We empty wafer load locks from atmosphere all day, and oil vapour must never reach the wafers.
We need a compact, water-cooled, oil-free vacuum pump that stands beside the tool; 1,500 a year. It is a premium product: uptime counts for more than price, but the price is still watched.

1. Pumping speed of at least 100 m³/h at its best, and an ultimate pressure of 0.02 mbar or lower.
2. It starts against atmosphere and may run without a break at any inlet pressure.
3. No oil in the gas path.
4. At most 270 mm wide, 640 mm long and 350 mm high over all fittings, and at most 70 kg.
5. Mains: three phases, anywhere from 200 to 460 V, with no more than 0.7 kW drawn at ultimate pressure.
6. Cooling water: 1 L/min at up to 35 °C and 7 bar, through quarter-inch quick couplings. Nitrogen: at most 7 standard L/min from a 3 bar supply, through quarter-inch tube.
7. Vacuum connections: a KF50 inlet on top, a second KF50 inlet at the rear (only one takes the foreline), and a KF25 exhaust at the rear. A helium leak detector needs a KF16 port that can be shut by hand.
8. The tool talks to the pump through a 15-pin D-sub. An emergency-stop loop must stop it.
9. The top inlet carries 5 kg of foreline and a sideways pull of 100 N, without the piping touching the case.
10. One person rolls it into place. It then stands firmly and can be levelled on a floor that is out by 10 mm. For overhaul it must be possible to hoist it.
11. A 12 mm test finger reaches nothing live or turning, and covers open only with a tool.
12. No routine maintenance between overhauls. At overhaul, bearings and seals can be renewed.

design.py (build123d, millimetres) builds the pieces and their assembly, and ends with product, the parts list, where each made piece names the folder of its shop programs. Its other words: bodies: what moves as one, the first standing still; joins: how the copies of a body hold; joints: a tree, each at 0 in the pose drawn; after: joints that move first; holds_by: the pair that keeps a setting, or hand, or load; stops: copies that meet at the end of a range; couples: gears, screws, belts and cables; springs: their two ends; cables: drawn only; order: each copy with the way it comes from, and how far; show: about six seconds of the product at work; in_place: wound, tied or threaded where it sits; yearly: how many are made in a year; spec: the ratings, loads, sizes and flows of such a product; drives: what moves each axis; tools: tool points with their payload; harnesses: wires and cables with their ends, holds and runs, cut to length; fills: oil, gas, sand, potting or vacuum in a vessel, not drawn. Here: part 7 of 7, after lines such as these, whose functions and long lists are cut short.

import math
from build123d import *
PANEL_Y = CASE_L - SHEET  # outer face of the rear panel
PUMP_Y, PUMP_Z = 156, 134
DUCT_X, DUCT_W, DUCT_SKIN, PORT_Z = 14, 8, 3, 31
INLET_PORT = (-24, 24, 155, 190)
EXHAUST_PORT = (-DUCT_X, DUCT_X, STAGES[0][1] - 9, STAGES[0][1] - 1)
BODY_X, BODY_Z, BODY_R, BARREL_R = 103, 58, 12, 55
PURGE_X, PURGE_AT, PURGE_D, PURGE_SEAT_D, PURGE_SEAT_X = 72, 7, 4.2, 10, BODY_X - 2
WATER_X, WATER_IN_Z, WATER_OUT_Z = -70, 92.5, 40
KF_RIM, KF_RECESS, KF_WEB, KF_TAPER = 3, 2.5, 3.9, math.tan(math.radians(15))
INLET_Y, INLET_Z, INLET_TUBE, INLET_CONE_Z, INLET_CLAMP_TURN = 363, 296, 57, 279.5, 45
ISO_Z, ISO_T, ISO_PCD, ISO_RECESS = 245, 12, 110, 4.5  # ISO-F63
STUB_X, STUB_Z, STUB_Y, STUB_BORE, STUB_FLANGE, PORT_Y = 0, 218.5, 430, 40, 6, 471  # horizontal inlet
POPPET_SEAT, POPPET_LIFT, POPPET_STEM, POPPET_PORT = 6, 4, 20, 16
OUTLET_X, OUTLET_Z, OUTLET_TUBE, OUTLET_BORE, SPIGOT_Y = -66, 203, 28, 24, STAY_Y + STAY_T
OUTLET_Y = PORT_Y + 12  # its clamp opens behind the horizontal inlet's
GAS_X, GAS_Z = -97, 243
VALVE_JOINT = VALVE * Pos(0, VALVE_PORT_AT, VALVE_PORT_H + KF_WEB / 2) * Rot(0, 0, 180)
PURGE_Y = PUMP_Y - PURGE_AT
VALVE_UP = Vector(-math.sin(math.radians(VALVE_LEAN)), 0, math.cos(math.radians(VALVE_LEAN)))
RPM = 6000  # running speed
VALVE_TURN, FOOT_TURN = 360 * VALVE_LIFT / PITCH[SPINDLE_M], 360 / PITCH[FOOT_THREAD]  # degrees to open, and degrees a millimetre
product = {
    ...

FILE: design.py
    "spec": {
        "grams": 59000,
        "volts": 400, "rpm": RPM,  # three phases, anywhere from 200 to 460 V
        "watts": 550, "mbar": 0.013,
        "flows": [{"of": "water", "bar": 7, "in": [WATER_X, PANEL_Y + 38, WATER_IN_Z], "out": [WATER_X, PANEL_Y + 105, WATER_OUT_Z], "bore": 5},
                  {"of": "nitrogen", "bar": 3, "in": [GAS_X, PANEL_Y + 100, GAS_Z], "out": [-PURGE_X, PURGE_Y, PUMP_Z], "bore": 2},
                  {"of": "air", "bar": 1, "in": [0, INLET_Y, INLET_Z - 5], "out": [0, PUMP_Y + sum(INLET_PORT[2:]) / 2, PUMP_Z + PORT_Z + 12], "bore": 30},  # inlet to the first stage
                  {"of": "air", "bar": 0.2, "in": [0, PUMP_Y + sum(EXHAUST_PORT[2:]) / 2, PUMP_Z - BODY_Z + 8], "out": [OUTLET_X, OUTLET_Y - 5, OUTLET_Z],
                   "open": {"exhaust valve": POPPET_LIFT}, "shut": {"exhaust valve": 0}},  # last stage to the outlet
                  {"of": "helium", "bar": 1, "in": list(VALVE_JOINT.position - VALVE_UP * 8), "out": [STUB_X, PORT_Y - 10, STUB_Z], "open": {"test valve": VALVE_TURN}, "shut": {"test valve": 0}}],
        "vacuum": ["Inlet neck-1", "Inlet adapter-1", "Inlet stub-1", "Manifold-1", "Upper shell-1", "Lower shell-1", "End plate-1", "Gear end plate-1", "Cold plate-1", "Cooling plate-1",
                   "Gear cover-1", "Bearing cover-1", "Motor can-1", "Valve flange-1", "Valve pipe-1", "Valve body-1"],
        "mates": [["Inlet neck-1", "KF50 flange", [0, INLET_Y, INLET_Z], [0, 0, 1]],
                  ["Inlet stub-1", "KF50 flange", [STUB_X, PORT_Y, STUB_Z], [0, 1, 0]],
                  ["Manifold-1", "ISO-F63 flange", [0, INLET_Y, ISO_Z], [0, 0, 1]],
                  ["Outlet spigot-1", "KF25 flange", [OUTLET_X, OUTLET_Y, OUTLET_Z], [0, 1, 0]],
                  ["Test port-1", "KF16 flange", list(VALVE_JOINT.position - VALVE_UP * (KF_WEB / 2)), list(VALVE_UP)]],
    },
}
